We are a consumer toy brand, and we have our products made under contract. For next season we need an interactive humanoid robot toy for children from six years, for play on indoor floors.

1. It stands 300 mm tall. With its arms down it fits within 215 mm of width and 125 mm of depth, and it weighs no more than 850 g with cells.
2. On a hard floor it slides forward and back at 120 mm/s or more, turns, and shuffles in steps with legs and arms swinging. Its head turns at least 25° to each side.
3. It does not topple when tilted 10° in any direction.
4. A child can raise each arm sideways by 70°, bend each elbow by 50° and turn each hand. The arms stay where they are put.
5. The face shows changing expressions in light. The robot speaks, and reacts to hand gestures, to claps and to our infrared remote, which is supplied separately.
6. It runs at 4.5 V from three AA cells (IEC R6) for 3 hours, at a mean of 1.6 W. The cells can be reached only with a tool, and any loosened screw stays with its cover.
7. Children will carry it by one hand and force its joints. A push of 10 N on a hand, a foot or the helmet must do no damage.
8. Our repair desk can change a worn travel motor with one screwdriver, without opening the body.
9. It meets EN 71-1 and EN IEC 62115, and no wire shows outside.
10. We expect to sell 100,000 a year. The factory cost should stay under 14 euros, without remote and packaging. You are free to propose processes and suppliers.

The designer's answer:

**What the figure must carry**

I design to a mass of 650 g, so the weight is 6.4 N. The hard cases are the whole weight on one foot during a sideways tilt, the whole weight hanging from one hand, and a 10 N push on a limb. The centre of mass lies at about 145 mm, by estimate. A 10° tilt moves it 145 × tan 10° = 26 mm, so the ground contacts must reach further than that on every side.

**Wheels in the feet instead of balance**

A true walker stands on one leg, and its hip then holds 6.4 N × 38 mm = 243 mN·m. A small can motor that gives 0.48 mN·m would need more than 500:1, which leaves about 7 rpm. The robot would also need several such drives in each leg, and the cost rules that out. One motor with a crank for both feet is cheaper, but it cannot steer.

So each foot is a cart with its own motor. Both feet together slide, opposite feet turn, and feet in turns shuffle while the controller brakes the standing one.

Three spur stages, 9:27, 9:30 and 10:30, give 30:1. At 3,700 rpm the 24 mm wheels turn at 123 rpm, which is 155 mm/s. At 88% a stage, the axle gets 0.48 × 30 × 0.88³ = 9.8 mN·m, or 0.82 N at each foot. Rolling both feet at an assumed 5% of the weight takes 0.32 N. TPE tyres give the grip.

The driven axle lies 16.5 mm behind the ankle, less than the 26 mm that the tilt asks for. Two ramped runners at the heel therefore catch the robot about 25 mm further back. They clear the floor by 0.7 mm, so it first rocks 0.7/25 rad = 1.6°. A roller carries the toe 38.5 mm ahead of the ankle.

**An upright torso on free hips**

Hips and ankles are free pivots, because motors there would break the cost aim. Alone, they would let the robot fold. An acetal rod in each leg completes a parallelogram with the leg, and keeps the torso parallel to the foot. The rod works 14 mm from the line between hip and ankle, so its 0.23 mm of total play lets the torso lean 0.9°.

A rocker makes the two hip cranks swing oppositely, and two springs centre them. At the full 10°, the springs ask 2 × 2.2 N/mm × 12.6² × 0.175 / (2 × 110) = 0.56 N of the moving foot, which has 0.82 N. Rolling adds 0.16 N; the arms' share must still be worked out. A third spring, preloaded to about 21 N, holds the rocker down until a hand forces both legs forward.

A 5 mm steel axle runs through both hips. With all the weight on one leg it sees 243 N·mm, or 20 MPa. A 10 N sideways push on a foot gives at most 10 × 142 = 1,420 N·mm, or 116 MPa, which steel takes. The knees are set by hand at 0 or 5°, and squeezed O-rings should hold them there.

**Arms without motors**

Two more motors could swing the arms. A moulded rod from each hip crank does it instead. Its pins lie 31 mm from the hip and 7.35 mm from the shoulder, and the angles of the linkage turn 20° of hip swing into about 46° of arm swing.

A sprung face detent joins the shoulder to its crank and clicks round at about 100 mN·m. A 10 N push at the hand therefore turns the arm before it can overload the rod. The same spring holds the arm in its socket with about 10 N, against the 6.4 N of a robot hanging by one hand.

Lift, elbow and wrist are plain pivots with squeezed O-rings. These cost less than ratchets and are meant to hold at any angle.

**A head that can be twisted**

Gearing the neck directly would need end stops and a position sensor. A crank with an 8 mm throw, 16 mm from the neck, gives asin(8/16) = 30° to each side by its geometry, and one small switch finds the centre. The same motor drives it through 135:1. The lever grips two flats on the neck with sprung prongs that let go at about 35 mN·m. When the head is forced further, a lug on the neck meets a rib in the back.

**Shells, gears and their tools**

At 100,000 a year, the shells are injection moulded in ABS. The walls are 1.8 mm, or 1.5 mm on the helmet, backpack, shoulder balls, upper arms, hands, shins and feet, and drafted so that most halves need only a straight pull. Slides are kept for pieces such as the feet, which need pockets at the ankles.

To save tools, the shoulder balls, forearms, elbow links, cuffs, fingers and soles are the same on both sides. The thighs part down the middle, which lets the rod and the leads be laid in but leaves a seam in front.

The moulded gears, the cranks and the rods are acetal, and most of the gears turn on 2 mm steel pins. The foot's gear case is acetal too, because the steel axle runs directly in it. The neck's case is PA6, as an acetal gear turns on its moulded post. The wheel axles are cold headed. Their knurled ends are 1.7 mm across and so pass through the 2.12 mm bearings without scoring them.

**Cells, light and leads**

Three cells lie side by side in the backpack. The door's one screw backs out into a cup, under a ring with a 3.3 mm bore that its 4.2 mm head cannot pass.

The face is a board of LEDs behind a light guide, a black mask and a smoked visor. The speaker sits in the back of the helmet, the microphone behind the badge, and the infrared parts in the chest.

Leads to the head pass through the neck's 6.6 mm bore. Leads to the feet pass through slots in the hip journals, then through slotted ribs in thigh and shin, to a plug over the ankle.

Motors, pinions, plugs, switches, O-rings and most pins are bought. Most screws are 2.2 mm tapping screws in three lengths.

**Building it and getting back in**

Each leg is built on its own half of the pelvis. The halves close over the hip axle and the rocker, and the three springs then go in from above under a screwed plate. The arms' rods go on the hip cranks, and the chest goes on next. Neck drive, head and main board follow. The back, the backpack and its lid close the body.

To change a travel motor, the repairer pushes that foot ahead of the other, which bares the screw on the inner side of its toe. He takes out this screw and two under the sole, lowers the sole and unplugs the lead at the ankle. The whole drive then unscrews from the sole and is replaced, because the pressed-on wheels keep its gearbox shut.

**Against the brief**

1. Size: met, at 300 mm tall, 192 mm wide and 112 mm deep. Mass: 650 g is an estimate, and the robot may come nearer 740 g. Both are under 850 g; to be weighed.
2. Speed: met by calculation, at 155 mm/s. Turning and shuffling: to be tested, as the two wheels of a foot share one axle and scrub in a turn, which must be set against each foot's 0.82 N. Head: met, 30° each way. With bent knees, a full stride rocks the robot about 3° from side to side, which stays open: the stride must be shortened there, and nothing senses the knees yet.
3. Tilt: to be tested. I estimate 12° backward, 15° forward and 20° sideways. Backward is the weak direction, and creep in the legs will take some of it, as will arms clicked to the rear. Both must be worked out, and the runners moved back if under 10° is left.
4. Arms: met for range, with 78° of lift, 60° at the elbow and endless wrists. Holding is to be tested, as O-ring friction varies; the arm's moment at full lift must be worked out first.
5. Expressions, speech and reactions: provided for; sensing distance to be tested.
6. Running time: to be tested. 1.6 W for 3 h takes 1.33 Ah from each cell at a mean 1.2 V. Tool access and captive screw: met.
7. Carrying and forcing: to be tested. The shoulder holds the still weight, but a jerk can open its detent, and the load on its screw must be worked out.
8. Motor change: met only with the whole drive (motor, gears and wheels) as the spare part. The bare motor cannot be changed with a screwdriver alone. That spare needs your consent, which is still open.
9. Standards: to be tested. Hidden wires: to be tested, as a foot's lead may show in the gap behind the shin, so its loop must move forward or the gap be covered.
10. Cost: not costed, so the 14 euros stay open until parts and tools are priced. Three like motors, passive hips, timed moves without encoders and shared moulds serve it. The many small pieces work against it. The gates on the visor and shoulder balls must also be trimmed flush, because they lie in narrow gaps.

design.py (build123d, millimetres) builds the pieces and their assembly, and ends with product, the parts list, where each made piece names the folder of its shop programs. Its other words: bodies: what moves as one, the first standing still; joins: how the copies of a body hold; joints: a tree, each at 0 in the pose drawn; holds_by: the pair that keeps a setting, or hand, or load; stops: copies that meet at the end of a range; loops: pins that close a linkage; couples: gears, screws, belts and cables; followers: pushed along until they touch; rolls: how it runs on the floor; springs: their two ends; cables: drawn only; order: each copy with the way it comes from, and how far; show: about six seconds of the product at work; along: threaded on before the wire is fixed; yearly: how many are made in a year; spec: the ratings, loads, sizes and flows of such a product; drives: what moves each axis; tools: tool points with their payload. Part 1 of 4:

FILE: design.py
"""Motion Bot: a 300 mm toy humanoid that slides and shuffles on two motorised feet, swings its arms from its hips and turns its head."""

import math
from bisect import bisect
from functools import cache
from itertools import accumulate
from typing import NamedTuple

from build123d import *


# ---------------------------------------------------------------- moulding and fastening
WALL, COVER_WALL, RIB, BOX_WALL = 1.8, 1.5, 1.4, 1.5  # shells that bear little have the thinner wall
DRAFT, DECK_DRAFT, PIN_DRAFT = 1, 1.5, 0.7
PILOT, CLEAR, BOSS, WELL, TUBE, SEAT, SPIGOT = 1.7, 2.4, 4.4, 4.8, 7, 1.6, 1  # for tapping screws of 2.2
LONG_SCREW, SHORT_SCREW, PINCH_SCREW, FLANGED_SCREW = 8, 6.5, 9.5, 6
PEG, GLUE, GRIP, PLAY = 3, 0.06, 0.03, 0.2  # pegs, the gap for their cement, the interference of steel pins, and the play of moulded pivots


class Skin(NamedTuple):
    """An outer body as rows (z, x0, x1, y0, y1, fullness in front, fullness behind); fullness 2 is an ellipse, 5 nearly square."""

    split: str  # the axis along which its halves part
    mid: float  # where they part
    rows: tuple
    crown: float | None = None  # where across the parting a half is highest; the middle if None
    draft: float = 1.5
    wall: float = WALL


class Screw(NamedTuple):
    """A screw between two halves: its place across the split axis, the face on which they meet, and the thickness of a plate pinched there."""

    at: tuple
    face: float
    plate: float = 0


class Half(NamedTuple):
    """The features of a half shell."""

    skin: Skin
    side: int
    raised: tuple = ()  # on the skin
    hollow: tuple = ()  # further room
    ribs: tuple = ()  # in the room, from the wall toward the parting
    outside: tuple = ()  # windows, wells and recesses, open to the outside
    inside: tuple = ()  # notches and pilot holes, open to the parting
    fitted: tuple = ()  # lugs that stand beyond a cut edge


class Coil(NamedTuple):
    wire: float
    outer: float
    coils: float
    free: float
    fitted: float


class Board(NamedTuple):
    """A circuit board across the robot: the height of its middle, its size, and its screw holes from that middle."""

    z: float
    size: tuple
    corner: float
    thick: float
    holes: tuple


# ---------------------------------------------------------------- axes, as (y, z) unless named otherwise
LEG_X, LEG_ROD_SWING = 38, (-10, 13)
HIP, KNEE, ANKLE = (-3, 142), (1, 89), (0, 32)
HIP_SWING, KNEE_BEND, ANKLE_SWING, ROD_SWING, ROCKER_SWING = 10, 5, (-15.5, 10), (-15.5, 17.5), 13
ROD_TOP, ROD_FOOT = ((y - 14, z - 4) for y, z in (HIP, ANKLE))  # the leg rod's pins complete a parallelogram
ROD_X, ROD_FOOT_X, ROD_POST = 21, 35, 7.5  # the rod leans out, which keeps its upper post short
LEG_ROD_WIDE, LEG_ROD_THICK, LEG_ROD_PLAY, ARM_ROD_WIDE, ARM_ROD_THICK, ROD_EYE = 5.5, 4, (0.15, 0.08), 4.4, 2.5, 7.8  # the play is on the moulded post and on the steel pin
SHOULDER, BALL_X, BALL_R = (0, 214), 50, 20.3
SHOULDER_SWING, SHOULDER_LIFT = (-29, 18.5), 78
ELBOW, SPLAY, ELBOW_BEND = (71, 166), 12, 30  # (x, z)
NECK_Z, NECK_TURN = 222.3, 30
HIP_PIN, SHOULDER_PIN, ARM_ROD_X = (-9, 172.5), (6.8, 211.2), 23  # the arm rod's pins
HIP_PIN_END, ROD_GUARD = ARM_ROD_X + 3.3, (-1.5, 168.6, 176.5)  # a rib in the chest stands over the end of the hip crank's pin, and keeps the rod on it (its tip in y, its ends in z)
CRANK_X, CRANK_THICK, JOURNAL, HIP_AXLE = 8.8, 2.4, 17, (5, 80)  # hip crank, and the steel axle through both hips that takes the legs' bending
ROCKER_Y, ROCKER_ARM, ROCKER_BALL, ROCKER_BEARINGS, ROCKER_FLOAT = -15.5, 9.9, 3.6, (-24.6, 15.8), 3.1
RELIEF_Y, RELIEF_SEAT, RELIEF = -21, HIP[1] + 2.1, Coil(0.9, 6.6, 5.5, 18.7, 15.4)  # stands on two ledges, and stops the rocker until a hand forces both legs forward
SPRING_AT, SPRING_SEAT, CENTRING = (9.6, 9.6), 143.5, Coil(0.6, 5.2, 6, 18.8, 16)  # centring springs at (x, y)
PLATE_Z, PLATE_THICK, PLATE_SCREWS = SPRING_SEAT + CENTRING.fitted, 2.6, ((7.4, RELIEF_Y - 0.3), (15.4, SPRING_AT[1]))  # its screws draw the three springs down once the pelvis is shut

# ---------------------------------------------------------------- head
VISOR = ((0, 281.8), (9, 282.4), (18, 283.8), (25, 281), (28.8, 273), (29.5, 263), (28, 254), (23.2, 247.9), (12, 244.4), (0, 243.3))  # half outline (x, z)
VISOR_SUNK, VENT = 0.3, ((23.4, 283.6), (25.8, 285.4), (21.2, 292), (19.5, 291.3))  # the recess above each of its corners (x, z)
VISOR_BOSS, MASK_SUNK, MASK_Y, MASK_BACK, MASK_EARS = (21, 265), 2.4, -24, -22.5, (238, 287.2)
FACE_BOARD = Board(VISOR_BOSS[1] - 2, (49, 33), 5, 1.6, tuple((s * VISOR_BOSS[0], 2) for s in (-1, 1)))
LED_PITCH, EYE, MOUTH_Z = (4.15, 2.65), (8.5, 268), 256.6
PIPE, PIPE_PLAY, GUIDE_WEB, GUIDE_TIE, FACE_Y = (3, 1.5), 0.08, 1.2, 1.2, -20.2  # the light guide: each pipe hangs on the web by a tie of its own
EAR_AT, EAR_PEGS = (1, 266.5), ((-5, 260), (-5, 273))
EAR_RIM = ((-12.4, 249, 8), (16.4, 249, 16), (16.4, 286.3, 18), (-12.4, 286.3, 7))  # outline (y, z, radius)
SPEAKER_Z, SPEAKER_D, SPEAKER_Y, SPEAKER_RIM, SPEAKER_SCREW = 266, 27, 22.5, 2.5, 15.9
NECK_JOURNAL, NECK_BORE, NECK_FLATS = 11.8, 6.6, 10.8
NECK_FOOT, NECK_FOOT_Z, NECK_PLAY = 9.4, (207.3, 209.4), 0.15  # the neck's lower journal runs half in the gear cover and half in a rib of the back
LEVER_Z, LEVER_THICK, LEVER_ROOF, PRONG_LONG, PRONG_THICK, BARB = 211.3, 3, 1.2, 11.5, (2.8, 1.9), 0.8  # the prongs are thicker at their roots
NECK_STOP, STOP_LUG, STOP_Z = NECK_TURN + 1.5, (2.5, 10.5), 217.2  # the lug that meets two ribs when the head is forced

# ---------------------------------------------------------------- torso
BELT = ((0, 157.5), (10, 159), (20, 163.2), (29, 168), (45, 168.4))  # upper edge (x, z)
BELT_HIGH = 9.5
BREAST = ((0, 201.4, 14), (13.2, 196.8), (34.6, 211), (34.6, 239.5))  # half outline (x, z, radius)
CHEST_PANELS = ((((0, 201.8), (12.6, 196.2), (19.6, 190.6), (35.2, 191.5), (35.2, 214)), 0.9), (BREAST, 1.7),  # half outlines, and how far each stands proud
                (((9, 182.8), (15.6, 176.6), (0, 172.4, 34)), 0.7), (((0, 171, 38), (17.6, 175.4), (18.6, 156)), 0.35))
SENSOR_Z, SENSOR_PITCH, SENSOR_HOLES = 206, 9.6, (6, 7, 6)
SENSOR_BOSS, SENSOR_Y, HOOD_FLANGE, HOOD_FRONT = (17, 209), -33.5, 1.2, -38.3
SENSOR_BOARD = Board(SENSOR_Z + 0.5, (40, 11), 2, 1.2, tuple((s * SENSOR_BOSS[0], SENSOR_BOSS[1] - SENSOR_Z - 0.5) for s in (-1, 1)))
BADGE = ((0, 200.2, 14), (11.9, 195.6, 0.8), (8.6, 183.6, 3))  # half outline (x, z, radius)
BADGE_PEGS, MICROPHONE_Z, MICROPHONE_D, MICROPHONE_Y = ((-5, 187.8), (5, 187.8)), 194.8, 6, -35.3
SHOULDER_JOURNAL, BEARING_X, DETENT_X, DETENT = 16, 33.2, 30.4, Coil(0.8, 6.8, 2.5, 7.8, 6.5)
TONGUE_Z, TONGUE_WIDE, LUG_YS, LUG_WIDE, LUG_TOP = (159.3, 164.7), 18, (-28.3, 14), 3, 170.2  # channel tongues in chest and back, and the pelvis's lugs that hook over them
WAIST_ROOM = ((10, -29.2), (15, -27.7), (20, -25.2), (26.5, -15), (26.5, 13.2), (20, 16.5), (11, 17.8))  # half outline (x, y) inside the torso's lower edge
BOARD_Y, MAIN_BOARD = 7, Board(184, (45, 38), 2, 1.6, ((-19.5, -3), (19.5, -3)))  # on posts of the chest, so that it is plugged up before the back goes on
SOCKETS = {"head": (0, 15.4, 8), "chest": (13.5, 15.4, 7), "neck": (-13.5, 15.4, 4), "right foot": (-19.1, -11, 3), "left foot": (19.1, -11, 2), "battery": (-10, 7, 2)}  # (x, z, poles): no two take the same plug
FACE_SOCKET, SOCKET_HIGH, PLUGGED, LEAD, LOOP = (0, -13.2), 2.9, {"signal": 6.3, "battery": 8.6}, 0.8, 2.9
PACK_Y, PACK_SCREWS, PLUG_WINDOW = 22.6, ((-17, 211), (17, 211), (0, 176)), (16, 14)  # the battery's plug goes in through windows in the backpack and the back
BAY_Z, BAY_WIDE, BAY_LONG, BAY_FLOOR, CELL_PITCH, CELL_Y = 197.5, 45.6, 55, 30.4, 15, 37.7  # three AA cells, IEC R6
DOOR_Y, DOOR_THICK, DOOR_WIDE, DOOR_ENDS, DOOR_SCREW_Z, DOOR_SLIDE, HOOK_X = 45.3, 1.6, 48, (161.3, 227), 165.8, 2.4, 7.5
DOOR_CUP, DOOR_CUP_Y, DOOR_SEAT_Y = 7.2, 37, 38.2  # the door's screw backs right out of the lid inside this cup
RETAINER = (6.2, 3.3, 1.3)  # a ring over the screw's head keeps it in the cup: outside, bore for the driver, thickness
CELL_LONG, CELL_BUTTON, CELL_PLAY = 50.3, 1.2, 0.35  # the play is to the stops that keep the leaves from being crushed
CONTACT_THICK, CONTACT_WIDE, CONTACT_BEND, CONTACT_SCREW, CONTACT_TAIL, CONTACT_ROOT = 0.3, 6, 1, 4.5, 3, -1.5
CONTACT_HEEL, CONTACT_LEAF, CONTACT_ANGLE, CONTACT_TIP, CONTACT_LEAD, CONTACT_FREE = 0.75, 10.3, 80, 3, 30, 3  # a free leaf leans in by the last angle more
SWITCH_Z, SWITCH_Y, SWITCH_HOLES, SWITCH_TRAVEL, SWITCH_PLATE = 236, 38.5, 15, 3, 0.4

# ---------------------------------------------------------------- arms
RING_X, RING_FLOOR, RING_R, RING_SCREW = 37.6, 41.6, 23.8, 13
LINK_THICK, ELBOW_R, ELBOW_FLAT, TRUNNION = 4, 11, 10.2, 4
LINK_FLANGES, LINK_FLANGE_HIGH = (((63.2, 177), (60.2, 193.6)), ((73.2, 179), (72, 190.5))), 5  # the ends (x, z) of the flanges that carry the forearm's bending
O_RING, ELBOW_RING, ELBOW_RING_X, SQUEEZED = 1.5, 1.2, 11, 0.75  # the cords of the friction rings, and the share of them that is left when fitted
BULKHEAD_Z, WRIST, WRIST_STEM, CUFF_END = -24.8, 7, 10.8, -39
RIM_Z, RIM_STEP = (1.4, 1.6), 0.4  # the forearm steps in to a rim round the elbow, in front and behind
FINGER_PITCH, FINGER_CENTRE, FINGER_R, FINGER_THICK, FINGER_CURL = 6.5, (-3.3, -54.2), 10.6, 4.8, 112
THUMB_PEG, THUMB_Y, THUMB_ANGLE = (-6.5, -44), -8, 27
HAND_PLATE = ((8.6, -40.5), (7.4, -51), (20, -51), (20, -40.5))  # raised on the back of the hand (x, z)

# ---------------------------------------------------------------- legs and feet
THIGH_FACE, THIGH_BOSS, THIGH_SCREW, WIRE_SLOT = 16.5, 14.9, 5.6, (5.45, 3.4)  # the slot: its radius and width
PAD = ((-21.8, 143, 14), (-13.5, 152.3, 7), (6, 152.3, 7), (13, 143, 14), (12.5, 101.5, 4), (-19.5, 101.5, 4), (-24, 124, 60))  # outline (y, z, radius)
PAD_PEGS, PAD_THICK = ((-11, 134.5), (3, 117)), 2.5
PAD_HOOKS, PAD_HOOK_Z, PAD_HOOK_WIDE, PAD_CATCH_X, PAD_BARB = (-23.4, 12.9), 124, 5, 35, 0.7  # the pad snaps on, and is prised off to reach the screws
KNEE_PIN, KNEE_PIN_X, KNEE_CHEEKS, KNEE_FLOOR, KNEE_LEDGES = (5, 32), 18.5, (22, 46.9), 82.9, (35, 41)  # the thigh's lower edge stops on ledges in the collar
KNEE_KNURL, KNEE_POINT = 3, 1.4  # the pin's inner end is knurled and bites into the collar's ear; its point opens the friction rings
COLLAR_HEM, COLLAR_TOP, SHIN_TOP, SHIN_HEM, HANGER_X = 81, 94, 87.3, 33.3, (13.1, 15.5)  # the ankle's pin runs in the shin's hangers
THIGH_GUIDE, SHIN_GUIDE = (24, 6, 112), (34, 15, 60)  # slotted ribs that hold the foot motor's leads
CONNECTOR_AT, CONNECTOR, CONNECTOR_PLUG = (LEG_X, 15.3, 39), (5.4, 4, 7), (4.2, 3, 5.5)  # the foot's motor plugs in under the shin
EAR_X, CAP_R, CAP_PEG, ANKLE_PIN = 21.9, 14.3, 7.5, (3, 45)
CAP_TAIL, CAP_TAIL_R, CAP_TURN = 15.5, 4.4, 7  # the ankle cap runs out toward the toe, and covers the leg rod's pin
MOUTH, MOUTH_Z0, HEEL_STOP = (-37, 27), 30, (11, 13.5, 31.05)  # the foot's opening along y, where its walls are closest, and the ledges that stop the shin (y, y, z)
TOE_MARK = (-54.5, 15, 6.4)  # a shallow recess: its y, length and width
SEAM = ((-68, 25.5, 0), (-36, 11.5, 70), (8, 11.5, 90), (44, 19.5, 0))  # between foot and sole (y, z, radius)
SOLE_FLOOR, SOLE_DECK, LUG_THICK, TOE_LUG = 3.2, 8, 2, 3.2
SKID, SKID_Z, LEAD_GRIP = (5, 42.5), 0.7, (-19.8, 2.4, 13.6)  # the heel's runners, and where a slotted rib holds the motor's leads
SKID_FRONT, SKID_TOP = 27, (38.3, 17)  # where a runner starts under the sole (y), and where its back meets the heel (y, z)
FOOT_PIN, HEAD_PIN, ROLLER_PIN = 10, 14, 20  # lengths
FOOT_PIN_SEATS, HEAD_PIN_SEAT = (0.8, 1.4), 1.3  # the gears' pins stand in blind holes
AXLE, WHEEL_D, WHEEL_X, WHEEL_WIDE, TYRE, TYRE_STRETCH = (16.5, 12), 24, 13, 5, 1.5, 0.25
ROLLER, ROLLER_D, ROLLER_LONG, KEEPER_SCREW = (-38.5, 7), 14, 14, (10, -28.6)

# ---------------------------------------------------------------- gearboxes; levels count from the motor's face
MODULE, SHIFT, BACKLASH, SHAFT = 0.5, 0.3, 0.08, 2
AXLE_BORE, AXLE_END, AXLE_COLLAR, HUB_LONG, HUB_GRIP = SHAFT + 0.12, 1.7, (3.2, 0.8), 2.9, 0.02  # the knurled ends are thinner than the bearings through which they pass
PINION, FIRST, SECOND, AXLE_TEETH, CRANK_TEETH = 9, (27, 9), (30, 10), 30, 45
DISC, GEAR_LONG, PINION_LONG, CASE_FLOOR = 2.2, 5.6, 3, 1.6
MOTOR_D, MOTOR_LONG, MOTOR_BOSS, MOTOR_HOLES, MOTOR_SHAFT, MOTOR_TABS = 17.1, 22.8, 6.15, 10.2, (1.5, 8.6), 12.1
FOOT_LEVELS, FOOT_DEEP, GEAR_RISE, MOTOR_ROOM = (2.2, 4.9, 7.9), 10.8, 8, 7.5
FOOT_EARS = ((-5.5, 4), (17.3, -8))  # (x, y)
HEAD_LEVELS, HEAD_DEEP, HEAD_DRIVE_Z = (3.5, 6.2, 8.9, 12.2), 14.8, 187
CRANK_AT, THROW, CRANK_PIN, DRUM, DRUM_FLAT = (0, -16), 8, 3.4, 20, 0.8
HEAD_EAR, HEAD_EAR_Y = (12.9, 181.5), -16

# ---------------------------------------------------------------- outer bodies; limbs are those at +x
HELMET = Skin("y", 0, (
    (229, -12, 12, -17, 9, 2.2, 2.1), (232, -18, 18, -27, 14, 2.2, 2.1), (238, -25.5, 25.5, -35, 20, 2.3, 2.1),
    (247, -32, 32, -39, 26, 2.4, 2.2), (257, -33.8, 33.8, -40.5, 30, 2.6, 2.3), (268, -33.8, 33.8, -40.5, 31.5, 2.6, 2.3),
    (278, -32.3, 32.3, -38, 30, 2.6, 2.3), (286, -29, 29, -33.5, 26, 2.5, 2.2), (293, -22.5, 22.5, -25, 19.5, 2.3, 2.1),
    (297.3, -13.5, 13.5, -14.5, 11.5, 2.1, 2), (299, -6, 6, -6.5, 5.5, 2, 2), (299.4, -2.5, 2.5, -2.6, 2.4, 2, 2)), wall=COVER_WALL)
TORSO = Skin("y", 0, (
    (151, -30, 30, -31, 19.5, 2.6, 3.5), (168, -32, 32, -33, 20.5, 2.6, 3.5), (180, -34.5, 34.5, -35, 21.5, 2.6, 3.8),
    (192, -36.5, 36.5, -37.5, 22, 2.6, 4), (205, -37, 37, -40, 22, 2.7, 4), (214, -37, 37, -39.7, 22, 3.1, 4),
    (222, -37, 37, -36, 22, 3.7, 4), (231, -37, 37, -28, 21.5, 4.2, 4), (238, -37, 37, -17.5, 19, 4.2, 4),
    (242, -36, 36, -9, 14, 4, 4), (243.5, -34, 34, -3, 6, 3.5, 3.5)))
PACK = Skin("y", 39, (
    (153, -20, 20, 33, 42, 3, 3), (155, -26, 26, 27, 45, 4, 4), (161, -31.5, 31.5, 23.4, 47, 5, 6), (175, -35, 35, 23.2, 47, 6, 7),
    (192, -37.2, 37.2, 23.2, 47, 6, 7), (226, -37.2, 37.2, 23.2, 47, 6, 7), (242, -36.8, 36.8, 28, 47, 5, 6),
    (249, -33, 33, 32, 45.8, 4, 4), (253, -25, 25, 34.6, 43.2, 3, 3), (254, -17, 17, 36.5, 41.5, 3, 3)), draft=4, wall=COVER_WALL)
PELVIS = Skin("x", 0, (
    (126.5, -6, 6, -10, 4, 3, 3), (128, -13, 13, -18, 12, 4, 4), (133, -14.3, 14.3, -25, 17, 5, 5), (141, -14.3, 14.3, -29.5, 19.5, 5, 5),
    (147, -14.6, 14.6, -31, 20, 4.6, 5), (152, -18, 18, -32, 20.2, 3.6, 4.4), (156.5, -25, 25, -32.5, 20.4, 2.9, 3.8),
    (159, -31, 31, -32.7, 20.6, 2.6, 3.5), (162, -32.5, 32.5, -33, 20.8, 2.6, 3.5), (174, -33.3, 33.3, -34.5, 21.4, 2.6, 3.5)), crown=-2)
# the thighs part down their middle, which leaves a seam in front
THIGH = Skin("x", 31, (
    (79, 23.2, 45.6, -21, 10, 4.5, 4.5), (86, 22.8, 46, -21.2, 11, 4.5, 4.5), (94, 22.6, 46.2, -21.3, 11.3, 4.5, 4.5), (97, 20.5, 47, -22, 12.5, 4, 4),
    (100, 16.8, 48.5, -23.5, 15, 3.4, 3.4), (106, 13.5, 49.3, -25, 17.5, 3, 3), (112, 11.8, 49.7, -26.5, 19, 2.8, 2.8),
    (120, 14, 49, -28, 19.5, 3, 3), (127, 15.3, 47.7, -28.5, 19.5, 3.4, 3.4), (138, 15.3, 45.1, -27.5, 18.5, 3.6, 3.6),
    (146, 16, 42.3, -24, 16, 3.3, 3.3), (151, 19.8, 39.2, -19.5, 12.5, 2.8, 2.8), (154.5, 24.8, 35.7, -12.5, 6.5, 2.4, 2.4),
    (155.8, 28.3, 33.5, -6, 0, 2.2, 2.2)))
SHIN = Skin("y", 0, (
    (23, 19, 57, -22, 16, 3.6, 3.6), (33, 17, 59, -27, 20, 3.6, 3.6), (38, 15.5, 60, -29.5, 22, 3.5, 3.4), (44, 11, 62.5, -32.5, 24, 3.2, 3),
    (52, 9.3, 65.5, -36, 26, 3, 2.8), (61, 9, 66, -38, 27, 3, 2.8), (70, 10, 63.5, -38, 26, 3, 2.8), (79, 12, 59, -36, 23, 3.3, 3),
    (87, 14.3, 55.5, -33, 19, 3.8, 3.4), (93, 16, 53, -30.5, 16, 4, 3.6)), draft=1, wall=COVER_WALL)
COLLAR = Skin("y", 0, (
    (58, 11.5, 63.4, -35.6, 24.4, 3, 2.8), (70, 12.6, 60.8, -35.2, 23.4, 3, 2.8), (79, 14.6, 56.2, -33.3, 20.3, 3.3, 3), (87, 16.9, 52.9, -30.3, 16.5, 3.8, 3.4),
    (93, 18.8, 50.4, -27.7, 15.3, 4.4, 4.4), (99, 19.4, 49.6, -25, 14.6, 4.6, 4.6)))
FOOT = Skin("x", 38, (
    (7, 5.3, 70.7, -63, 38.3, 3.2, 2.5), (13, 5.8, 70.2, -62.8, 38, 3.2, 2.5), (22, 8, 68, -62.3, 37, 3.2, 2.6), (28, 10.5, 65.5, -57.2, 35, 3.3, 2.8),
    (33, 13.8, 62.2, -48, 32, 3.5, 3), (36, 17.5, 58.5, -40, 29, 3.8, 3.3), (37.5, 22, 54, -31, 24, 4, 3.5)), crown=-16, wall=COVER_WALL)
SOLE = Skin("x", 0, (
    (1.5, -29.5, 29.5, -53, 32.5, 3.2, 2.7), (3.2, -31.5, 31.5, -56.5, 35, 3.2, 2.6), (7, -32.6, 32.6, -60, 37.2, 3.1, 2.5), (13, -33, 33, -62.3, 38.2, 3.1, 2.5),
    (20, -33.3, 33.3, -62.9, 38.6, 3.1, 2.5), (29, -33.6, 33.6, -63.3, 38.9, 3.1, 2.5)), crown=-16)
WELT, WELT_HIGH = Skin("x", 0, ((6, -32.45, 32.45, -62.7, 38.1, 3.1, 2.5), (29, -32.05, 32.05, -62.3, 37.7, 3.1, 2.5)), crown=-16), 2.4  # the sole steps in to a band under the foot
UPPER_ARM = Skin("y", 0, (
    (167, 60.5, 82, -10.5, 10.5, 2.4, 2.4), (176, 58, 80.6, -11.5, 11.5, 2.4, 2.4), (184, 54.7, 78.7, -12.8, 12.8, 2.4, 2.4),
    (192, 54.5, 78, -13.3, 13.3, 2.4, 2.4), (200, 57, 77.8, -12, 12, 2.4, 2.4), (207, 62, 77.3, -8.5, 8.5, 2.5, 2.5),
    (210.5, 65, 76.5, -6.5, 6.5, 2.6, 2.6), (212, 67.5, 75, -4, 4, 2.6, 2.6)), wall=COVER_WALL)
# forearm, cuff and hand: about the elbow's centre, hanging along -z
FOREARM = Skin("y", 0, (
    (-46, -17.2, 17.2, -16.6, 16.6, 3, 3), (-39, -18.4, 18.4, -17.8, 17.8, 2.9, 2.9), (-31, -19.7, 19.7, -18.9, 18.9, 2.8, 2.8),
    (-21, -20.3, 20.3, -19.5, 19.7, 2.6, 2.6), (-11, -18.6, 18.6, -17.3, 18.6, 2.4, 2.4), (-3, -15.7, 15.7, -14, 16, 2.2, 2.2),
    (3, -14, 14, -13, 13.8, 2.1, 2.1), (8, -10.9, 10.9, -10.8, 11, 2, 2), (12, -6.3, 6.3, -6.3, 6.3, 2, 2), (13.2, -2.8, 2.8, -2.8, 2.8, 2, 2)))
HAND = Skin("y", 0, (
    (-54, -1.5, 9.3, -11, 11, 4, 4), (-52, -4, 11.5, -12.9, 12.9, 3.8, 3.8), (-47, -9.5, 12.5, -13.3, 13.3, 3.4, 3.4), (-42, -11.5, 11.9, -12.3, 12.3, 2.8, 2.8),
    (-36, -11, 11, -11, 11, 2.1, 2.1), (-30, -10.3, 10.3, -10.3, 10.3, 2, 2), (-27.5, -8, 8, -8, 8, 2, 2)), wall=COVER_WALL)

# the ear pod lies on its side: its z is the robot's x
EAR = Skin("y", 0, (
    (22, -23, 23, -16.3, 19, 4.6, 2.4), (30, -20.6, 20.6, -14.8, 16.6, 4.6, 2.4), (33.5, -18.4, 18.4, -14, 14.9, 4.3, 2.3), (36, -13.8, 13.8, -12.5, 12.8, 2.7, 2.1),
    (37.3, -11.4, 11.4, -11.4, 11.4, 2, 2)))


# ---------------------------------------------------------------- lofting
@cache
def faired(rows):
    """Many rows on curves that pass through the given ones and never overshoot them."""
    steps = [math.hypot(b[0] - a[0], max(abs(v - u) for u, v in zip(a[1:5], b[1:5]))) for a, b in zip(rows, rows[1:])]
    rates = [[(v - u) / h for u, v in zip(a, b)] for a, b, h in zip(rows, rows[1:], steps)]
    slopes = [rates[0], *([2 * p * q / (p + q) if p * q > 0 else 0 for p, q in zip(a, b)] for a, b in zip(rates, rates[1:])), rates[-1]]
    fine = []
    for k, h in enumerate(steps):
        count = math.ceil(h / 0.2)
        for t in (i / count for i in range(count)):
            fine.append([(1 + 2 * t) * (1 - t) ** 2 * a + t * (1 - t) ** 2 * h * p + t * t * (3 - 2 * t) * b + t * t * (t - 1) * h * q
                         for a, b, p, q in zip(rows[k], rows[k + 1], slopes[k], slopes[k + 1])])
    return [*fine, list(rows[-1])]


def between(rows, keys, key):
    """The row at which the rising keys reach key."""
    k = min(max(bisect(keys, key) - 1, 0), len(rows) - 2)
    t = (key - keys[k]) / (keys[k + 1] - keys[k])
    return [a + (b - a) * t for a, b in zip(rows[k], rows[k + 1])]


def row_at(skin, z, inset=0.0):
    """The skin's row at z, moved in by inset square to its surface (out, if negative)."""
    fine = faired(skin.rows)
    heights = [r[0] for r in fine]
    row = between(fine, heights, z)
    if inset:
        turns = [math.pi * k / 48 for k in range(49)]
        near = [(between(fine, heights, min(max(z + inset * math.cos(t), heights[0]), heights[-1])), inset * math.sin(t)) for t in turns]
        for i, way in ((1, 1), (2, -1), (3, 1), (4, -1)):
            row[i] = (max if way * inset > 0 else min)(r[i] + way * step for r, step in near)
    return row


@cache
def stations(skin, inset):
    """Rows at even steps along the surface: a loft through uneven ones bulges."""
    low, high = skin.rows[0][0] + inset, skin.rows[-1][0] - inset
    fine = [row_at(skin, low + (high - low) * (1 - math.cos(math.pi * k / 120)) / 2, inset) for k in range(121)]
    run = [0, *accumulate(math.hypot(b[0] - a[0], max(abs(v - u) for u, v in zip(a[1:5], b[1:5]))) for a, b in zip(fine, fine[1:]))]
    count = min(max(round(run[-1] / 4), 12), 26)
    return [between(fine, run, run[-1] * k / count) for k in range(count + 1)]


def arch_of(skin, row, side):
    """One half of a row: its two feet on the parting, where it crowns, how far out, and the fullness toward each foot."""
    _, x0, x1, y0, y1, front, back = row
    if skin.split == "x":
        return y0, y1, (y0 + y1) / 2 if skin.crown is None else skin.crown, x1 if side > 0 else x0, front, back
    return x0, x1, (x0 + x1) / 2, y1 if side > 0 else y0, *[back if side > 0 else front] * 2


def arch(skin, row, side, base, lean, tilt):
    """That half as a spline standing on base; its feet lean in by lean, and its plane tilts by tilt, for draft."""
    a, b, crown, top, full_a, full_b = arch_of(skin, row, side)
    high = abs(top - base)
    lean = min(lean * high, 0.25 * (b - a))
    point = lambda u, h: Vector(*((base + side * h, u) if skin.split == "x" else (u, base + side * h)), row[0] + tilt * h)
    fine = []
    for k in range(241):
        t, (foot, power, way) = math.pi * k / 240, (a, full_a, -1) if k < 120 else (b, full_b, 1)
        rise = math.sin(t) ** (2 / power) if 0 < k < 240 else 0
        fine.append(point(crown + (foot - crown - way * lean * rise) * abs(math.cos(t)) ** (2 / power), high * rise))
    run = [0, *accumulate((q - p).length for p, q in zip(fine, fine[1:]))]
    points = [Vector(*between(fine, run, run[-1] * k / 14)) for k in range(15)]
    ways = [(point(lean, way * high) - point(0, 0)).normalized() * (run[-1] / 14) for way in (1, -1)]
    return Edge.make_spline(points, ways, parameters=list(range(15)), scale=False)


@cache
def body(skin, side=0, inset=0.0, past=0.0):
    """The solid of a skin, inset as given. Side 1 or -1: one drafted half, which reaches past the parting by past; 0: the whole."""
    rows, wires = stations(skin, inset), []
    slope = math.tan(math.radians(skin.draft))
    for k, row in enumerate(rows):
        if not side:
            wires.append(Wire([arch(skin, row, half, skin.mid, 0, 0) for half in (1, -1)]))
            continue
        before, after = rows[max(k - 1, 0)], rows[min(k + 1, len(rows) - 1)]
        steep = min(math.hypot(1, max(abs(q - p) for p, q in zip(arch_of(skin, before, side)[:2], arch_of(skin, after, side)[:2])) / (after[0] - before[0])), 3)
        edge = arch(skin, row, side, skin.mid - side * past, slope * steep, slope * 0.6 * (1 - 2 * (row[0] - rows[0][0]) / (rows[-1][0] - rows[0][0])))
        wires.append(Wire([edge, Edge.make_line(edge @ 1, edge @ 0)]))
    return Solid.make_loft(wires)


def surface(skin, side, at, inset=0.0):
    """Where along the split axis a half's surface lies over the point at = (across, z)."""
    a, b, crown, top, full_a, full_b = arch_of(skin, row_at(skin, at[1], inset), side)
    foot, power = (a, full_a) if at[0] < crown else (b, full_b)
    return skin.mid + (top - skin.mid) * max(1 - abs((at[0] - crown) / (foot - crown)) ** power, 0) ** (1 / power)


# ---------------------------------------------------------------- features; a place across x is (y, z), across y (x, z), across z (x, y)
PLANES = {"x": Plane.YZ, "y": Plane.XZ, "z": Plane.XY}
REACH = 55


def spot(axis, at, h):
    u, v = at
    return Vector({"x": (h, u, v), "y": (u, h, v), "z": (u, v, h)}[axis])


def polar(at, radius, angle):
    return at[0] + radius * math.cos(math.radians(angle)), at[1] + radius * math.sin(math.radians(angle))


def heading(a, b):
    return math.degrees(math.atan2(b[1] - a[1], b[0] - a[0]))


def swung(at, about, angle):
    return polar(about, math.dist(at, about), heading(about, at) + angle)


def pair(at):
    return (-at[0], at[1]), at


def symmetric(half):
    """A closed outline from its right half."""
    return [*half, *((-p[0], *p[1:]) for p in reversed(half) if p[0])]


def outline(points):
    """A face through corners (u, v) or (u, v, radius)."""
    with BuildSketch() as sketch:
        with BuildLine():
            FilletPolyline([p[:2] for p in points], radius=[p[2] if len(p) > 2 else 0 for p in points], close=True)
        make_face()
    return sketch.face()


def rectangle(u0, u1, v0, v1, radius=0):
    (u0, u1), (v0, v1) = sorted((u0, u1)), sorted((v0, v1))
    return outline([(u0, v0, radius), (u1, v0, radius), (u1, v1, radius), (u0, v1, radius)])


def hull(*circles):
    """The face round circles (at, radius) that are listed anticlockwise."""
    edges, lines = [], []
    for (a, ra), (b, rb) in zip(circles, (*circles[1:], circles[0])):
        way = math.degrees(math.atan2(b[1] - a[1], b[0] - a[0]) - math.acos((ra - rb) / math.dist(a, b)))
        lines.append((polar(a, ra, way), polar(b, rb, way), way))
    for (at, radius), (_, start, arrive), (end, onward, leave) in zip(circles, (lines[-1], *lines), lines):
        edges += [Edge.make_three_point_arc(start, polar(at, radius, arrive + (leave - arrive) % 360 / 2), end), Edge.make_line(end, onward)]
    return Face(Wire(edges))


def slab(axis, face, a, b, draft=0):
    """A face drawn at a, carried to b, and narrowing on the way by the draft."""
    laid = Pos(spot(axis, (0, 0), a)) * (PLANES[axis] * face)
    way = spot(axis, (0, 0), b - a)
    if not draft:
        return Solid.extrude(laid, way)
    return Solid.extrude_taper(laid if laid.normal_at().dot(way) > 0 else -laid, way, draft)


def rod(axis, at, d, a, b, draft=0):
    """A round of diameter d at a that widens toward b by the draft."""
    plane = Plane(spot(axis, at, a), x_dir=spot(axis, (0.8, 0.6), 0), z_dir=spot(axis, (0, 0), b - a))
    if not draft:
        return Solid.make_cylinder(d / 2, abs(b - a), plane)
    return Solid.make_cone(d / 2, d / 2 + abs(b - a) * math.tan(math.radians(draft)), abs(b - a), plane)


def turned(axis, at, profile, start=0, angle=360):
    """A profile of (radius, place along the axis) turned about that axis."""
    corners = [spot(axis, polar(at, r, start), h) for r, h in profile]
    return Solid.revolve(Face(Wire.make_polygon(corners)), angle, Axis(spot(axis, at, 0), PLANES[axis].z_dir))


def peg(axis, at, a, b, d=PEG):
    """A peg from its root at a to its chamfered tip at b."""
    lead = math.copysign(0.4, b - a)
    return turned(axis, at, [(0, a), (d / 2, a), (d / 2, b - lead), (d / 2 - 0.3, b), (0, b)])


def shifted(skin, side, by, inset=0.0):
    return Pos(spot(skin.split, (0, 0), side * by)) * body(skin, side, inset)


def widened(corners, by):
    """The corners of an outline whose sides have all moved out."""
    points = [Vector(*corner[:2]) for corner in corners]
    sides = list(zip(points, (*points[1:], points[0])))
    turn = math.copysign(90, sum(a.cross(b).Z for a, b in sides))
    out = [(b - a).normalized().rotate(Axis.Z, -turn) for a, b in sides]
    return [(*tuple(p + (m + n) * (by / (1 + m.dot(n))))[:2], *corner[2:]) for p, m, n, corner in zip(points, (out[-1], *out), out, corners)]


def relief(skin, side, corners, height, inset=0.0):
    """A panel that stands proud of the skin, with drafted edges."""
    top = surface(skin, side, tuple(outline(corners).center())[:2])
    edge = lambda h: Pos(spot(skin.split, (0, 0), h)) * (PLANES[skin.split] * outline(widened(corners, side * (top - h) * math.tan(math.radians(DRAFT))))).outer_wire()
    return shifted(skin, side, height, inset) & Solid.make_loft([edge(skin.mid + side * (height + 1)), edge(top + side * 14)], True)


def recess(skin, side, face, depth):
    """The cutter of a panel sunk in the skin."""
    return slab(skin.split, face, surface(skin, side, tuple(face.center())[:2]) + side * 12, skin.mid + side, DRAFT) - shifted(skin, side, -depth)


def trim(skin, side, face, reach, draft=DRAFT, past=1.5):
    """The cutter of an end whose edge faces outward; the face is drawn where the half is deepest."""
    return slab(skin.split, face, skin.mid + side * reach, skin.mid - side * past, draft)


def notch(skin, side, face, reach, draft=DRAFT):
    """The cutter of an opening whose edge faces the parting; the face is drawn on the parting."""
    return slab(skin.split, face, skin.mid - side * 1.5, skin.mid + side * reach, draft)


def grown(face, by):
    return Face(face.outer_wire().offset_2d(by, Kind.INTERSECTION))


def standing(skin, side, face, tip):
    """A rib with the given face at its tip, which thickens toward the wall."""
    root = skin.mid + side * REACH
    return slab(skin.split, grown(face, abs(root - tip) * math.tan(math.radians(DRAFT))), root, tip, DRAFT)


def post(skin, side, at, d, tip):
    return rod(skin.split, at, d, tip, skin.mid + side * REACH, DRAFT)


def cored(axis, at, mouth, floor):
    """The drafted hole for a tapping screw."""
    return rod(axis, at, PILOT + 0.1, mouth - math.copysign(0.2, floor - mouth), floor, -PIN_DRAFT)


def pilot(skin, side, at, tip, into=0.0):
    """A screw's hole, cored down to the wall and by into beyond its inner face, or as far as a core pin can stand."""
    return cored(skin.split, at, tip, tip + side * min(abs(surface(skin, side, at, skin.wall) + side * into - tip), 14))


def screw_well(axis, screw, side):
    """The tube of a screw's well, the well in it, and the socket in its end that locates the other half's boss."""
    at, face, plate = screw
    wide = WELL / 2 + REACH * math.tan(math.radians(DRAFT))
    profile = [(0, -0.2), (CLEAR / 2, -0.2), (CLEAR / 2, SEAT), (WELL / 2, SEAT), (wide, SEAT + REACH), (0, SEAT + REACH)]
    return (rod(axis, at, TUBE, face - side * SPIGOT * (not plate), face + side * REACH, DRAFT), turned(axis, at, [(r, face + side * h) for r, h in profile], 37),
            [] if plate else [rod(axis, at, BOSS + PLAY, face, face - side * (SPIGOT + 0.3), 3)])


def screwed(half, screws, wells):
    """The half with the screws' wells, or with their bosses."""
    if not wells:
        for at, face, plate in screws:
            half = bossed(half, [at], face + half.side * plate)
        return half
    tubes, holes, sockets = zip(*(screw_well(half.skin.split, screw, half.side) for screw in screws))
    return half._replace(ribs=(*half.ribs, *tubes), outside=(*half.outside, *holes), inside=(*half.inside, *sum(sockets, [])))


def bossed(half, places, tip, into=0.0):
    """The half with bosses for the screws of something inside it."""
    return half._replace(ribs=(*half.ribs, *(post(half.skin, half.side, at, BOSS, tip) for at in places)),
                         inside=(*half.inside, *(pilot(half.skin, half.side, at, tip, into) for at in places)))


def peg_face(skin, side, at):
    """The flat on which the shoulder of a peg seats."""
    return round(surface(skin, side, at) - side * 0.9, 1)


def socketed(half, places):
    """The half with spot-faced holes for the pegs of a piece that lies on it."""
    skin, side = half.skin, half.side
    faces = [(at, peg_face(skin, side, at)) for at in places]
    holes = [turned(skin.split, at, [(0, h - side * 3.2), (PEG / 2, h - side * 3.2), (PEG / 2, h), (2.4, h), (2.6, h + side * 5), (0, h + side * 5)], 37) for at, h in faces]
    return half._replace(ribs=(*half.ribs, *(post(skin, side, at, 6.4, h - side * 2.9) for at, h in faces)), outside=(*half.outside, *holes))


def pegs(skin, side, places):
    """Their pegs, with shoulders."""
    out = []
    for at in places:
        h = peg_face(skin, side, at)
        profile = [(0, 2.2), (2.25, 2.2), (2.15, 0), ((PEG - GLUE) / 2, 0), ((PEG - GLUE) / 2, -2.8), (PEG / 2 - 0.3, -3.2), (0, -3.2)]
        out.append(turned(skin.split, at, [(r, h + side * t) for r, t in profile]))
    return out


def shell(half):
    """A half shell: its skin and reliefs, less the room round its ribs, less its openings."""
    skin, side = half.skin, half.side
    room = body(skin, side, skin.wall, 1.0)
    beyond = slab(skin.split, rectangle(-400, 400, -400, 400), skin.mid, skin.mid - side * REACH)
    with BuildPart() as part:
        add(body(skin, side))
        if half.raised:
            add(half.raised)
        room = room.fuse(*half.hollow) if half.hollow else room
        add(room.cut(*half.ribs), mode=Mode.SUBTRACT)
        if spigots := [solid for rib in half.ribs for solid in (rib.intersect(beyond) or ())]:
            add(spigots)
        add((*half.outside, *half.inside), mode=Mode.SUBTRACT)
        if half.fitted:
            add(half.fitted)
    return part.part


def mirrored(piece):
    with BuildPart() as part:
        add(mirror(piece, Plane.YZ, mode=Mode.PRIVATE))
    return part.part


# ---------------------------------------------------------------- pelvis and legs
PELVIS_SCREWS = (Screw((8, 132.8), -3),)
THIGH_SCREWS = (Screw((7.5, 141.5), 26), Screw((-3, 107), 25))  # under the pad
COLLAR_SCREWS = tuple(Screw((x, 66), LUG_THICK / 2, LUG_THICK) for x in (18.9, 53))  # they pinch the collar's fins
SHIN_SCREWS = tuple(Screw((LEG_X + s * sum(HANGER_X) / 2, 42.5), SPIGOT) for s in (-1, 1))
FOOT_SCREWS = (Screw((0, -50), 16), Screw((0, 30.2), 16))  # up through the sole
SHIN_SIDE_SCREW, FOOT_SIDE_SCREW = Screw((-29.4, 68.5), 26), Screw((-49, 23), LEG_X - 20.5)  # from the inner side, into lugs of the collar and the sole


def belt_edge(lower, to):
    """What lies between the belt's upper edge, lowered as given, and the height to."""
    line = [(x, z - lower) for x, z in BELT]
    with BuildSketch() as sketch:
        with BuildLine():
            curve = Spline([(-x, z) for x, z in line[:0:-1]][1:] + line[:-1])
            Polyline(curve @ 1, line[-1], (line[-1][0], to), (-line[-1][0], to), (-line[-1][0], line[-1][1]), curve @ 0)
        make_face()
    return sketch.face()


def plate_pilots(side):
    return [cored("z", (side * x, y), PLATE_Z, PLATE_Z + PLATE_THICK - LONG_SCREW - 0.8) for x, y in PLATE_SCREWS]


def waist_lug(side, y):
    """Half of an eye for a tongue of the torso: it rises from the belt, inside the torso's wall."""
    (low, high), foot = TONGUE_Z, TONGUE_Z[0] - 2.6
    inside = slab("z", outline(symmetric(WAIST_ROOM)), 150, LUG_TOP + 2, DRAFT).fuse(body(PELVIS, side, 0.9, 1.0) - slab("y", belt_edge(0.1, 180), -50, 50))
    slot = notch(PELVIS, side, rectangle(-40, 30, low - 0.35, high + 0.35), TONGUE_WIDE / 2 + 2 * PLAY)
    dip = slab("y", outline(symmetric([(0, LUG_TOP - 2.1), (4, LUG_TOP - 2), (6.2, LUG_TOP + 0.2)])), -40, 30)  # passes the neck motor's terminals
    section = outline([(y - 0.1, foot), (y + LUG_WIDE + 0.1, foot), (y + LUG_WIDE - 0.1, LUG_TOP), (y + 0.1, LUG_TOP)])
    return (standing(PELVIS, side, section, 0) & inside).cut(slot, dip)

def pelvis_half(side):
    x = lambda h: side * h
    band = (body(PELVIS, side, -1.0, 0.5) & slab("x", rectangle(-50, 50, 140, 172), 0, x(50))) & slab("y", belt_edge(BELT_HIGH, 171), -50, 50)
    end = ROD_X + LEG_ROD_THICK + PLAY
    rod_post = turned("x", ROD_TOP, [(0, x(12.5)), (ROD_POST / 2, x(12.5)), (ROD_POST / 2 - 0.15, x(ROD_X - PLAY)), (BOSS / 2 + 0.025, x(ROD_X - PLAY)), (BOSS / 2 - 0.025, x(end)), (0, x(end))])
    front, rear = ROCKER_BEARINGS
    bosses = [rectangle(y - 2.1, y + 2.1, PLATE_Z - 7.2, PLATE_Z - 0.06) for _, y in PLATE_SCREWS]
    within = slab("z", rectangle(-22, 22, LUG_YS[0] + LUG_WIDE, LUG_YS[1]), 150, PLATE_Z + 1) & body(PELVIS, side, WALL - 0.1, 1.0)
    half = Half(PELVIS, side, raised=(band, rod_post, rod("x", HIP, JOURNAL + 3.6, x(THIGH_BOSS - PLAY), x(13), DRAFT)), ribs=(
        standing(PELVIS, side, hull((HIP, JOURNAL / 2 + 2), ((HIP[0], HIP[1] + 2.8), JOURNAL / 2 + 1.3)), x(CRANK_X + CRANK_THICK + PLAY)),
        standing(PELVIS, side, rectangle(front - RIB, front, HIP[1] - 3.6 - ROCKER_FLOAT, HIP[1] + 6 + ROCKER_FLOAT), 0),  # the rocker's bearings
        standing(PELVIS, side, rectangle(rear, rear + 3, HIP[1] - 3, HIP[1] + 3), 0),
        standing(PELVIS, side, rectangle(front - 1, RELIEF_Y + 1.6, RELIEF_SEAT - 1.6, RELIEF_SEAT - 0.02), x(2.2)),
        standing(PELVIS, side, rectangle(RELIEF_Y - 0.2, RELIEF_Y + 1, RELIEF_SEAT - 5.5, RELIEF_SEAT - 1), x(2.3)),
        *(standing(PELVIS, side, boss, x(at - 2.4)) for boss, (at, _) in zip(bosses, PLATE_SCREWS))),
        outside=(turned("x", HIP, [(0, x(11.2)), (JOURNAL / 2 + 0.1, x(11.2)), (JOURNAL / 2 + 0.16, x(THIGH_BOSS - PLAY)), (JOURNAL / 2 + 2.3, x(THIGH_BOSS - PLAY)), (JOURNAL / 2 + 2.6, x(24)), (0, x(24))], 37) - rod_post,
                 rod("x", ROD_TOP, PILOT, x(end - FLANGED_SCREW - 1), x(end + 1))),
        inside=(slab("y", belt_edge(0, 180), -50, 50) - within, rod("x", ROD_TOP, 3.2, x(end - FLANGED_SCREW - 2.3), x(11), DRAFT),
                slab("y", hull(*(((0, HIP[1] + s * ROCKER_FLOAT), 2.1) for s in (-1, 1))), front - 1.6, front + 0.3), rod("y", (0, HIP[1]), 3.3, rear - 0.4, rear + 2.1)))
    webs = [standing(PELVIS, side, rectangle(y - 2.8, y + 2.8, z - 8, z - 2), 0.1) for (y, z), _, _ in PELVIS_SCREWS if side > 0]
    return screwed(half._replace(ribs=(*half.ribs, *webs), fitted=tuple(waist_lug(side, y) for y in LUG_YS)), PELVIS_SCREWS, side > 0)


def pelvis(side):
    with BuildPart() as half:
        add(shell(pelvis_half(side)))
        add(plate_pilots(side), mode=Mode.SUBTRACT)
    return half.part


def plate_screws():
    return [at for place in PLATE_SCREWS for at in pair(place)]


def make_spring_plate():
    (front_x, front_y), (rear_x, rear_y) = PLATE_SCREWS
    with BuildPart() as plate:
        with BuildSketch(Plane.XY.offset(PLATE_Z)):
            add(outline(symmetric([(front_x + 3, front_y - 3.5, 2), (front_x + 3, front_y + 3.5, 1), (7.6, front_y + 3.5, 1), (7.6, rear_y - 3.2, 1), (rear_x + 2.8, rear_y - 3.2, 2), (rear_x + 2.8, rear_y + 3.2, 2)])))
            add(rectangle(-4.8, 4.8, front_y + 3.7, rear_y - 3.2, 1.5), mode=Mode.SUBTRACT)  # the way of the feet's leads
            with Locations(*plate_screws()):
                Circle(CLEAR / 2, mode=Mode.SUBTRACT)
        extrude(amount=PLATE_THICK)
        for at, spring in (((0, RELIEF_Y), RELIEF), *((at, CENTRING) for at in pair(SPRING_AT))):  # cones that find the springs
            r = min(spring.outer / 2 - spring.wire - 0.15, 2)
            add(turned("z", at, [(0, PLATE_Z), (r, PLATE_Z), (r - 0.1, PLATE_Z - 1.5), (0.6, PLATE_Z - 4), (0, PLATE_Z - 4)]))
    return plate.part


def arc_slot(at, about, a, b, radius):
    """A slot for a pin at at, which swings from a to b about about."""
    with BuildSketch() as sketch:
        with BuildLine(mode=Mode.PRIVATE) as line:
            ThreePointArc(*(swung(at, about, angle) for angle in (a, (a + b) / 2, b)))
        SlotArc(line.edge(), 2 * radius)
    return sketch.face()


def wire_slot(side=1):
    """It passes the plug of the foot motor's leads, behind the hip's axle (1) or in front of it (-1)."""
    radius, wide = WIRE_SLOT
    return arc_slot((HIP[0] + side * radius, HIP[1]), HIP, -32, 32, wide / 2)


def hip_screws():
    return [(HIP[0], HIP[1] + s * THIGH_SCREW) for s in (-1, 1)]


def hook_face(y, inner, outer, more=0.0):
    """A face at the pad's hook on y, from inner to outer as seen from the pad's middle."""
    way, half = math.copysign(1, y), PAD_HOOK_WIDE / 2 + more
    return rectangle(y + way * inner, y + way * outer, PAD_HOOK_Z - half, PAD_HOOK_Z + half)


def thigh_half(side):
    cheek, (d, long) = KNEE_CHEEKS[side > 0], HIP_AXLE
    r, seat = KNEE_PIN[0] / 2, KNEE_PIN[0] / 2 + SQUEEZED * O_RING
    bore = [(0, -4.8), (r + 0.07, -4.8), (r + 0.07, -1.25 * O_RING), (seat, -1.25 * O_RING), (seat, -0.3), (seat + 0.3, 0.1), (0, 0.1)]  # with the seat of a friction ring
    half = Half(THIGH, side, raised=(rod("x", KNEE, 10.4, cheek, cheek - side * 2.4, DRAFT),), ribs=(post(THIGH, side, KNEE, 9.6, cheek - side * 4.6),), outside=(
        trim(THIGH, side, rectangle(-30, 20, 72, KNEE_FLOOR + 0.3), 20), turned("x", KNEE, [(r, cheek + side * h) for r, h in bore], 37),
        rod("x", PELVIS_SCREWS[0].at, 5.2, THIGH.mid + side * 5, THIGH.mid + side * 20, DRAFT)))  # the driver's way to the pelvis screw
    if side > 0:
        ledges = [standing(THIGH, side, hook_face(y, 0.15, 0.15 + RIB, 1.2), PAD_CATCH_X) for y in PAD_HOOKS]
        slots = [slab("x", hook_face(y, -2.7, 0.45, 0.6), 52, PAD_CATCH_X - 0.5, DRAFT) for y in PAD_HOOKS]
        tip = long / 2 - 6  # the outer bearing of the hip's axle
        bearing = turned("x", HIP, [(0, tip - 0.1), (d / 2 + 0.55, tip - 0.1), (d / 2 + 0.09, tip + 0.5), (d / 2 + 0.04, long / 2 + 0.4), (0, long / 2 + 0.4)], 37)
        half = half._replace(ribs=(*half.ribs, *ledges, post(THIGH, side, HIP, d + 3.8, tip)), outside=(*half.outside, *slots), inside=(bearing,))
        return screwed(socketed(half, PAD_PEGS), THIGH_SCREWS, True)
    floor, (x, y, z) = THIGH_FACE + 2, THIGH_GUIDE
    half = half._replace(
        raised=(*half.raised, rod("x", HIP, JOURNAL + 3.6, THIGH_BOSS, 24, DRAFT)), hollow=(rod("x", HIP, JOURNAL - 0.8, floor - 1, 26, DRAFT),),
        ribs=(*half.ribs, rod("x", HIP, JOURNAL + 1, floor, 5), standing(THIGH, side, rectangle(y - 2.8, y + 2.8, z - RIB / 2, z + RIB / 2), x + 3)),
        outside=(*half.outside, rod("x", HIP, JOURNAL + 0.04, THIGH_FACE, 12, DRAFT), slab("x", wire_slot(), 12, floor + 0.2), rod("x", HIP, d + 0.4, 12, floor + 0.2),
                 *(rod("x", at, CLEAR, 12, floor + 0.2) for at in hip_screws()), slab("x", arc_slot(ROD_TOP, HIP, -HIP_SWING + 0.6, HIP_SWING - 0.6, ROD_POST / 2 + 0.15), 12, 21, DRAFT)),
        inside=(slab("x", rectangle(y - LEAD - 0.2, y + LEAD + 0.2, z - 2, z + 2), x + 3.1, x - 1, DRAFT),))
    return screwed(half, THIGH_SCREWS, False)


def collar_hem(lift=0.0):
    """What is cut from under the collar, which leaves a tongue on each flank."""
    corners = [(-45, COLLAR_HEM), (-21, COLLAR_HEM, 3), (-11, 62, 3), (7, 62, 3), (14, COLLAR_HEM, 2), (35, COLLAR_HEM), (35, 30), (-45, 30)]
    return slab("x", outline(widened(corners, lift)), 0, 80)


def collar_mouth(more=0.0):
    """The room of the thigh's lower end. Its floor is the knee's two stops: level in front of the axis, and falling behind it."""
    (inner, outer), fall = KNEE_CHEEKS, 14 * math.tan(math.radians(KNEE_BEND))
    floor = KNEE_FLOOR - 0.02 - more
    well = slab("z", rectangle(inner - 0.4 - more, outer + 0.4 + more, -22.7 - more, 12.5 + more, 6), COLLAR_TOP + 4, floor - 2, PIN_DRAFT)
    return well & slab("x", outline([(-30, floor), (KNEE[0], floor), (KNEE[0] + 14, floor - fall), (KNEE[0] + 14, 110), (-30, 110)]), 0, 80)


def collar_holes():
    """The seats of the knee's pin, which goes in from the inner side; the pilot of the shin's side screw; and the holes in the fins."""
    (d, long), (at, face, _) = KNEE_PIN, SHIN_SIDE_SCREW
    r = (d - GRIP) / 2
    pin = turned("x", KNEE, [(0, 10), (r + 0.5, 10), (r + 0.3, KNEE_PIN_X - 0.3), (r, KNEE_PIN_X + 0.2), (r, KNEE_PIN_X + long), (0, KNEE_PIN_X + long)], 37)
    return [pin, rod("x", at, PILOT, face - 0.5, face + TOE_LUG + 0.5), *(rod("y", screw.at, CLEAR, -2, 2) for screw in COLLAR_SCREWS)]


@cache
def make_left_knee_collar():
    (inner, outer), ((y, z), face, _), deck = KNEE_CHEEKS, SHIN_SIDE_SCREW, COLLAR_TOP - 1.6
    top = outline([(-40, COLLAR_TOP), (-9, COLLAR_TOP, 6), (KNEE[0], COLLAR_TOP + 2.4, 10), (10, COLLAR_TOP, 6), (25, COLLAR_TOP), (25, 108), (-40, 108)])
    hanging = lambda x0, x1, y0, y1, low: slab("z", grown(rectangle(x0, x1, y0, y1), (deck + 0.5 - low) * math.tan(math.radians(PIN_DRAFT))), deck + 0.5, low, PIN_DRAFT)
    pads = [slab("x", hull((KNEE, 4.5), ((KNEE[0], COLLAR_TOP + 5), 4.8)), a, b) for a, b in ((5, inner), (outer, 70))]
    fins = [hanging(a, b, -LUG_THICK / 2 + 0.05, LUG_THICK / 2 - 0.05, 62.6) for a, b in ((5, inner - 0.5), (outer + 1.6, 70))]
    ledges = [hanging(x - 0.8, x + 0.8, a, b, COLLAR_HEM - 7) & slab("x", outline(corners), 0, 80) for x in KNEE_LEDGES for a, b, corners in (
        (-40, -18.8, [(-30.5, COLLAR_HEM + 0.2), (-18, COLLAR_HEM - 4), (-18, 100), (-45, 100), (-45, COLLAR_HEM + 0.2)]),
        (8.2, 30, [(7, COLLAR_HEM - 6), (13, COLLAR_HEM - 6), (17.6, COLLAR_HEM + 0.2), (35, COLLAR_HEM + 0.2), (35, 100), (7, 100)]))]
    lug = hanging(face + 0.05, face + TOE_LUG - 0.05, y - 2.1, y + 2.6, z - 2.8) & body(COLLAR, 0, 0.1)
    with BuildPart() as collar:
        add(body(COLLAR))
        add((body(COLLAR, 0, WALL) & slab("z", rectangle(0, 80, -50, 50), 50, deck)).cut(*pads, *fins), mode=Mode.SUBTRACT)
        add((collar_hem(), slab("x", top, 0, 80)), mode=Mode.SUBTRACT)
        add([*(ledge & body(COLLAR, 0, WALL / 2) for ledge in ledges), lug])
        add([collar_mouth(), slab("z", rectangle(inner - 1.2, outer + 1.2, -12, 14), COLLAR_TOP + 0.2, 100), *collar_holes()], mode=Mode.SUBTRACT)
    return collar.part


def knee_pin_profile():
    """(radius, place along it), from the knurled end to the point."""
    d, long = KNEE_PIN
    return [(0, 0), (0.4 * d, 0), (d / 2, d / 10), (d / 2, long - KNEE_POINT), (0.4 * d, long), (0, long)]


def make_knee_pin():
    return lathed(knee_pin_profile())


def cap_face(more=0.0, turn=0):
    """The outline of the ankle cap, with its tail turned as given."""
    return hull((ANKLE, CAP_R + more), (polar(ANKLE, CAP_TAIL, 180 + CAP_TURN + turn), CAP_TAIL_R + more))


def shin_fin():
    levels = ((60.5, [(-3.6, 69.5), (5, 51.3), (13.6, 66.4)]), (64.8, [(-3, 69), (5, 52), (13, 66)]), (68.6, [(4, 63), (6, 57), (8.5, 62)]))
    return Solid.make_loft([Wire.make_polygon([(h, *at) for at in corners]) for h, corners in levels], True)


def shin_side_well():
    return screw_well("x", SHIN_SIDE_SCREW, -1)[1]


def shin_half(side):
    y, lean = lambda h: side * h, math.tan(math.radians(DRAFT))
    dip, rise = (7.5, 16) if side < 0 else (4, 11.5)
    top = outline([(y(-2), 71.5), (y(dip), 71.7, 5), (y(rise), SHIN_TOP, 2.5), (y(60), SHIN_TOP + 45 * lean), (y(60), 115), (y(-2), 115)])
    hem = outline([(y(-2), ANKLE[1] - 4.6), (y(4.5), ANKLE[1] - 4.4, 3), (y(6.5), SHIN_HEM + 6.5 * lean, 1.5), (y(60), SHIN_HEM + 60 * lean), (y(60), 5), (y(-2), 5)])
    arch = hull((ANKLE, CAP_R + 0.7), (polar(ANKLE, CAP_TAIL, 180 + CAP_TURN + ANKLE_SWING[0]), CAP_TAIL_R + 0.7))
    arches = [slab("x", arch, LEG_X + s * (HANGER_X[1] + 0.8), LEG_X + s * 34) for s in (1, -1)]
    own = slab("y", rectangle(0, 80, 0, 100), 0, y(60))
    flank = Pos(0.8, 0, 0) * body(SHIN, side) & slab("x", outline([(-12, 67.5, 1), (0, 69), (12, 66, 1), (17, 51, 1), (0, 49.2), (-10, 50, 1)]), 56, 75)
    hangers = [standing(SHIN, side, rectangle(LEG_X + s * HANGER_X[0], LEG_X + s * HANGER_X[1], 24, 42.5), 0) for s in (1, -1)]
    half = Half(SHIN, side, raised=(flank, shin_fin() & own), ribs=tuple(hangers), outside=(slab("x", hem, 0, 80),),
                inside=(slab("x", top, 0, 80), *arches, rod("x", ANKLE, ANKLE_PIN[0] + 0.1, LEG_X - HANGER_X[1] - 0.5, LEG_X + HANGER_X[1] + 0.5)))
    if side < 0:
        (at, z), face, _ = SHIN_SIDE_SCREW
        guides = [standing(SHIN, side, rectangle(x, x + RIB, SHIN_HEM + 1, SHIN_HEM + 6), -10) for x in (ROD_FOOT_X - 0.3 - RIB, ROD_FOOT_X + LEG_ROD_THICK + 0.3)]  # of the leg rod
        seat = standing(SHIN, side, rectangle(5, face - 0.12, z - 3.6, z + 3.6), at + 3.7)
        half = half._replace(ribs=(*half.ribs, *guides, seat))
    else:
        (x, at, z), (wide, deep, high), (guide_x, guide_y, guide_z) = CONNECTOR_AT, CONNECTOR, SHIN_GUIDE
        a, b = wide / 2 + 0.14, wide / 2 + 0.14 + RIB
        cradle = [outline([(x + s * u, z + v) for u, v in ((a, 0), (b, 0), (b, high + RIB), (1.3, high + RIB), (1.3, high + 0.14), (a, high + 0.14))]) for s in (1, -1)]
        half = half._replace(ribs=(*half.ribs, *(standing(SHIN, side, face, at - deep / 2) for face in cradle), standing(SHIN, side, rectangle(x - 0.6, x + 0.6, z + 1, z + high - 1.4), at + deep / 2 + GLUE / 2),
                                   standing(SHIN, side, rectangle(guide_x - 2.8, guide_x + 2.8, guide_z - RIB / 2, guide_z + RIB / 2), guide_y - 3)),
                             inside=(*half.inside, slab("y", rectangle(guide_x - LEAD - 0.2, guide_x + LEAD + 0.2, guide_z - 2, guide_z + 2), guide_y - 3.1, guide_y + 1, DRAFT)))
    return screwed(half, (*COLLAR_SCREWS, *SHIN_SCREWS), side > 0)


@cache
def make_left_shin_front():
    with BuildPart() as shin:
        add(shell(shin_half(-1)))
        add(shin_side_well(), mode=Mode.SUBTRACT)
    return shin.part


def seam(lift, to):
    """What lies between the seam of foot and sole, lifted as given, and the height to."""
    return outline([*((y, z + lift, r) for y, z, r in SEAM), (SEAM[-1][0], to), (SEAM[0][0], to)])


def cap_pegs():
    return [polar(ANKLE, CAP_PEG, CAP_TURN + s * 90) for s in (-1, 1)]
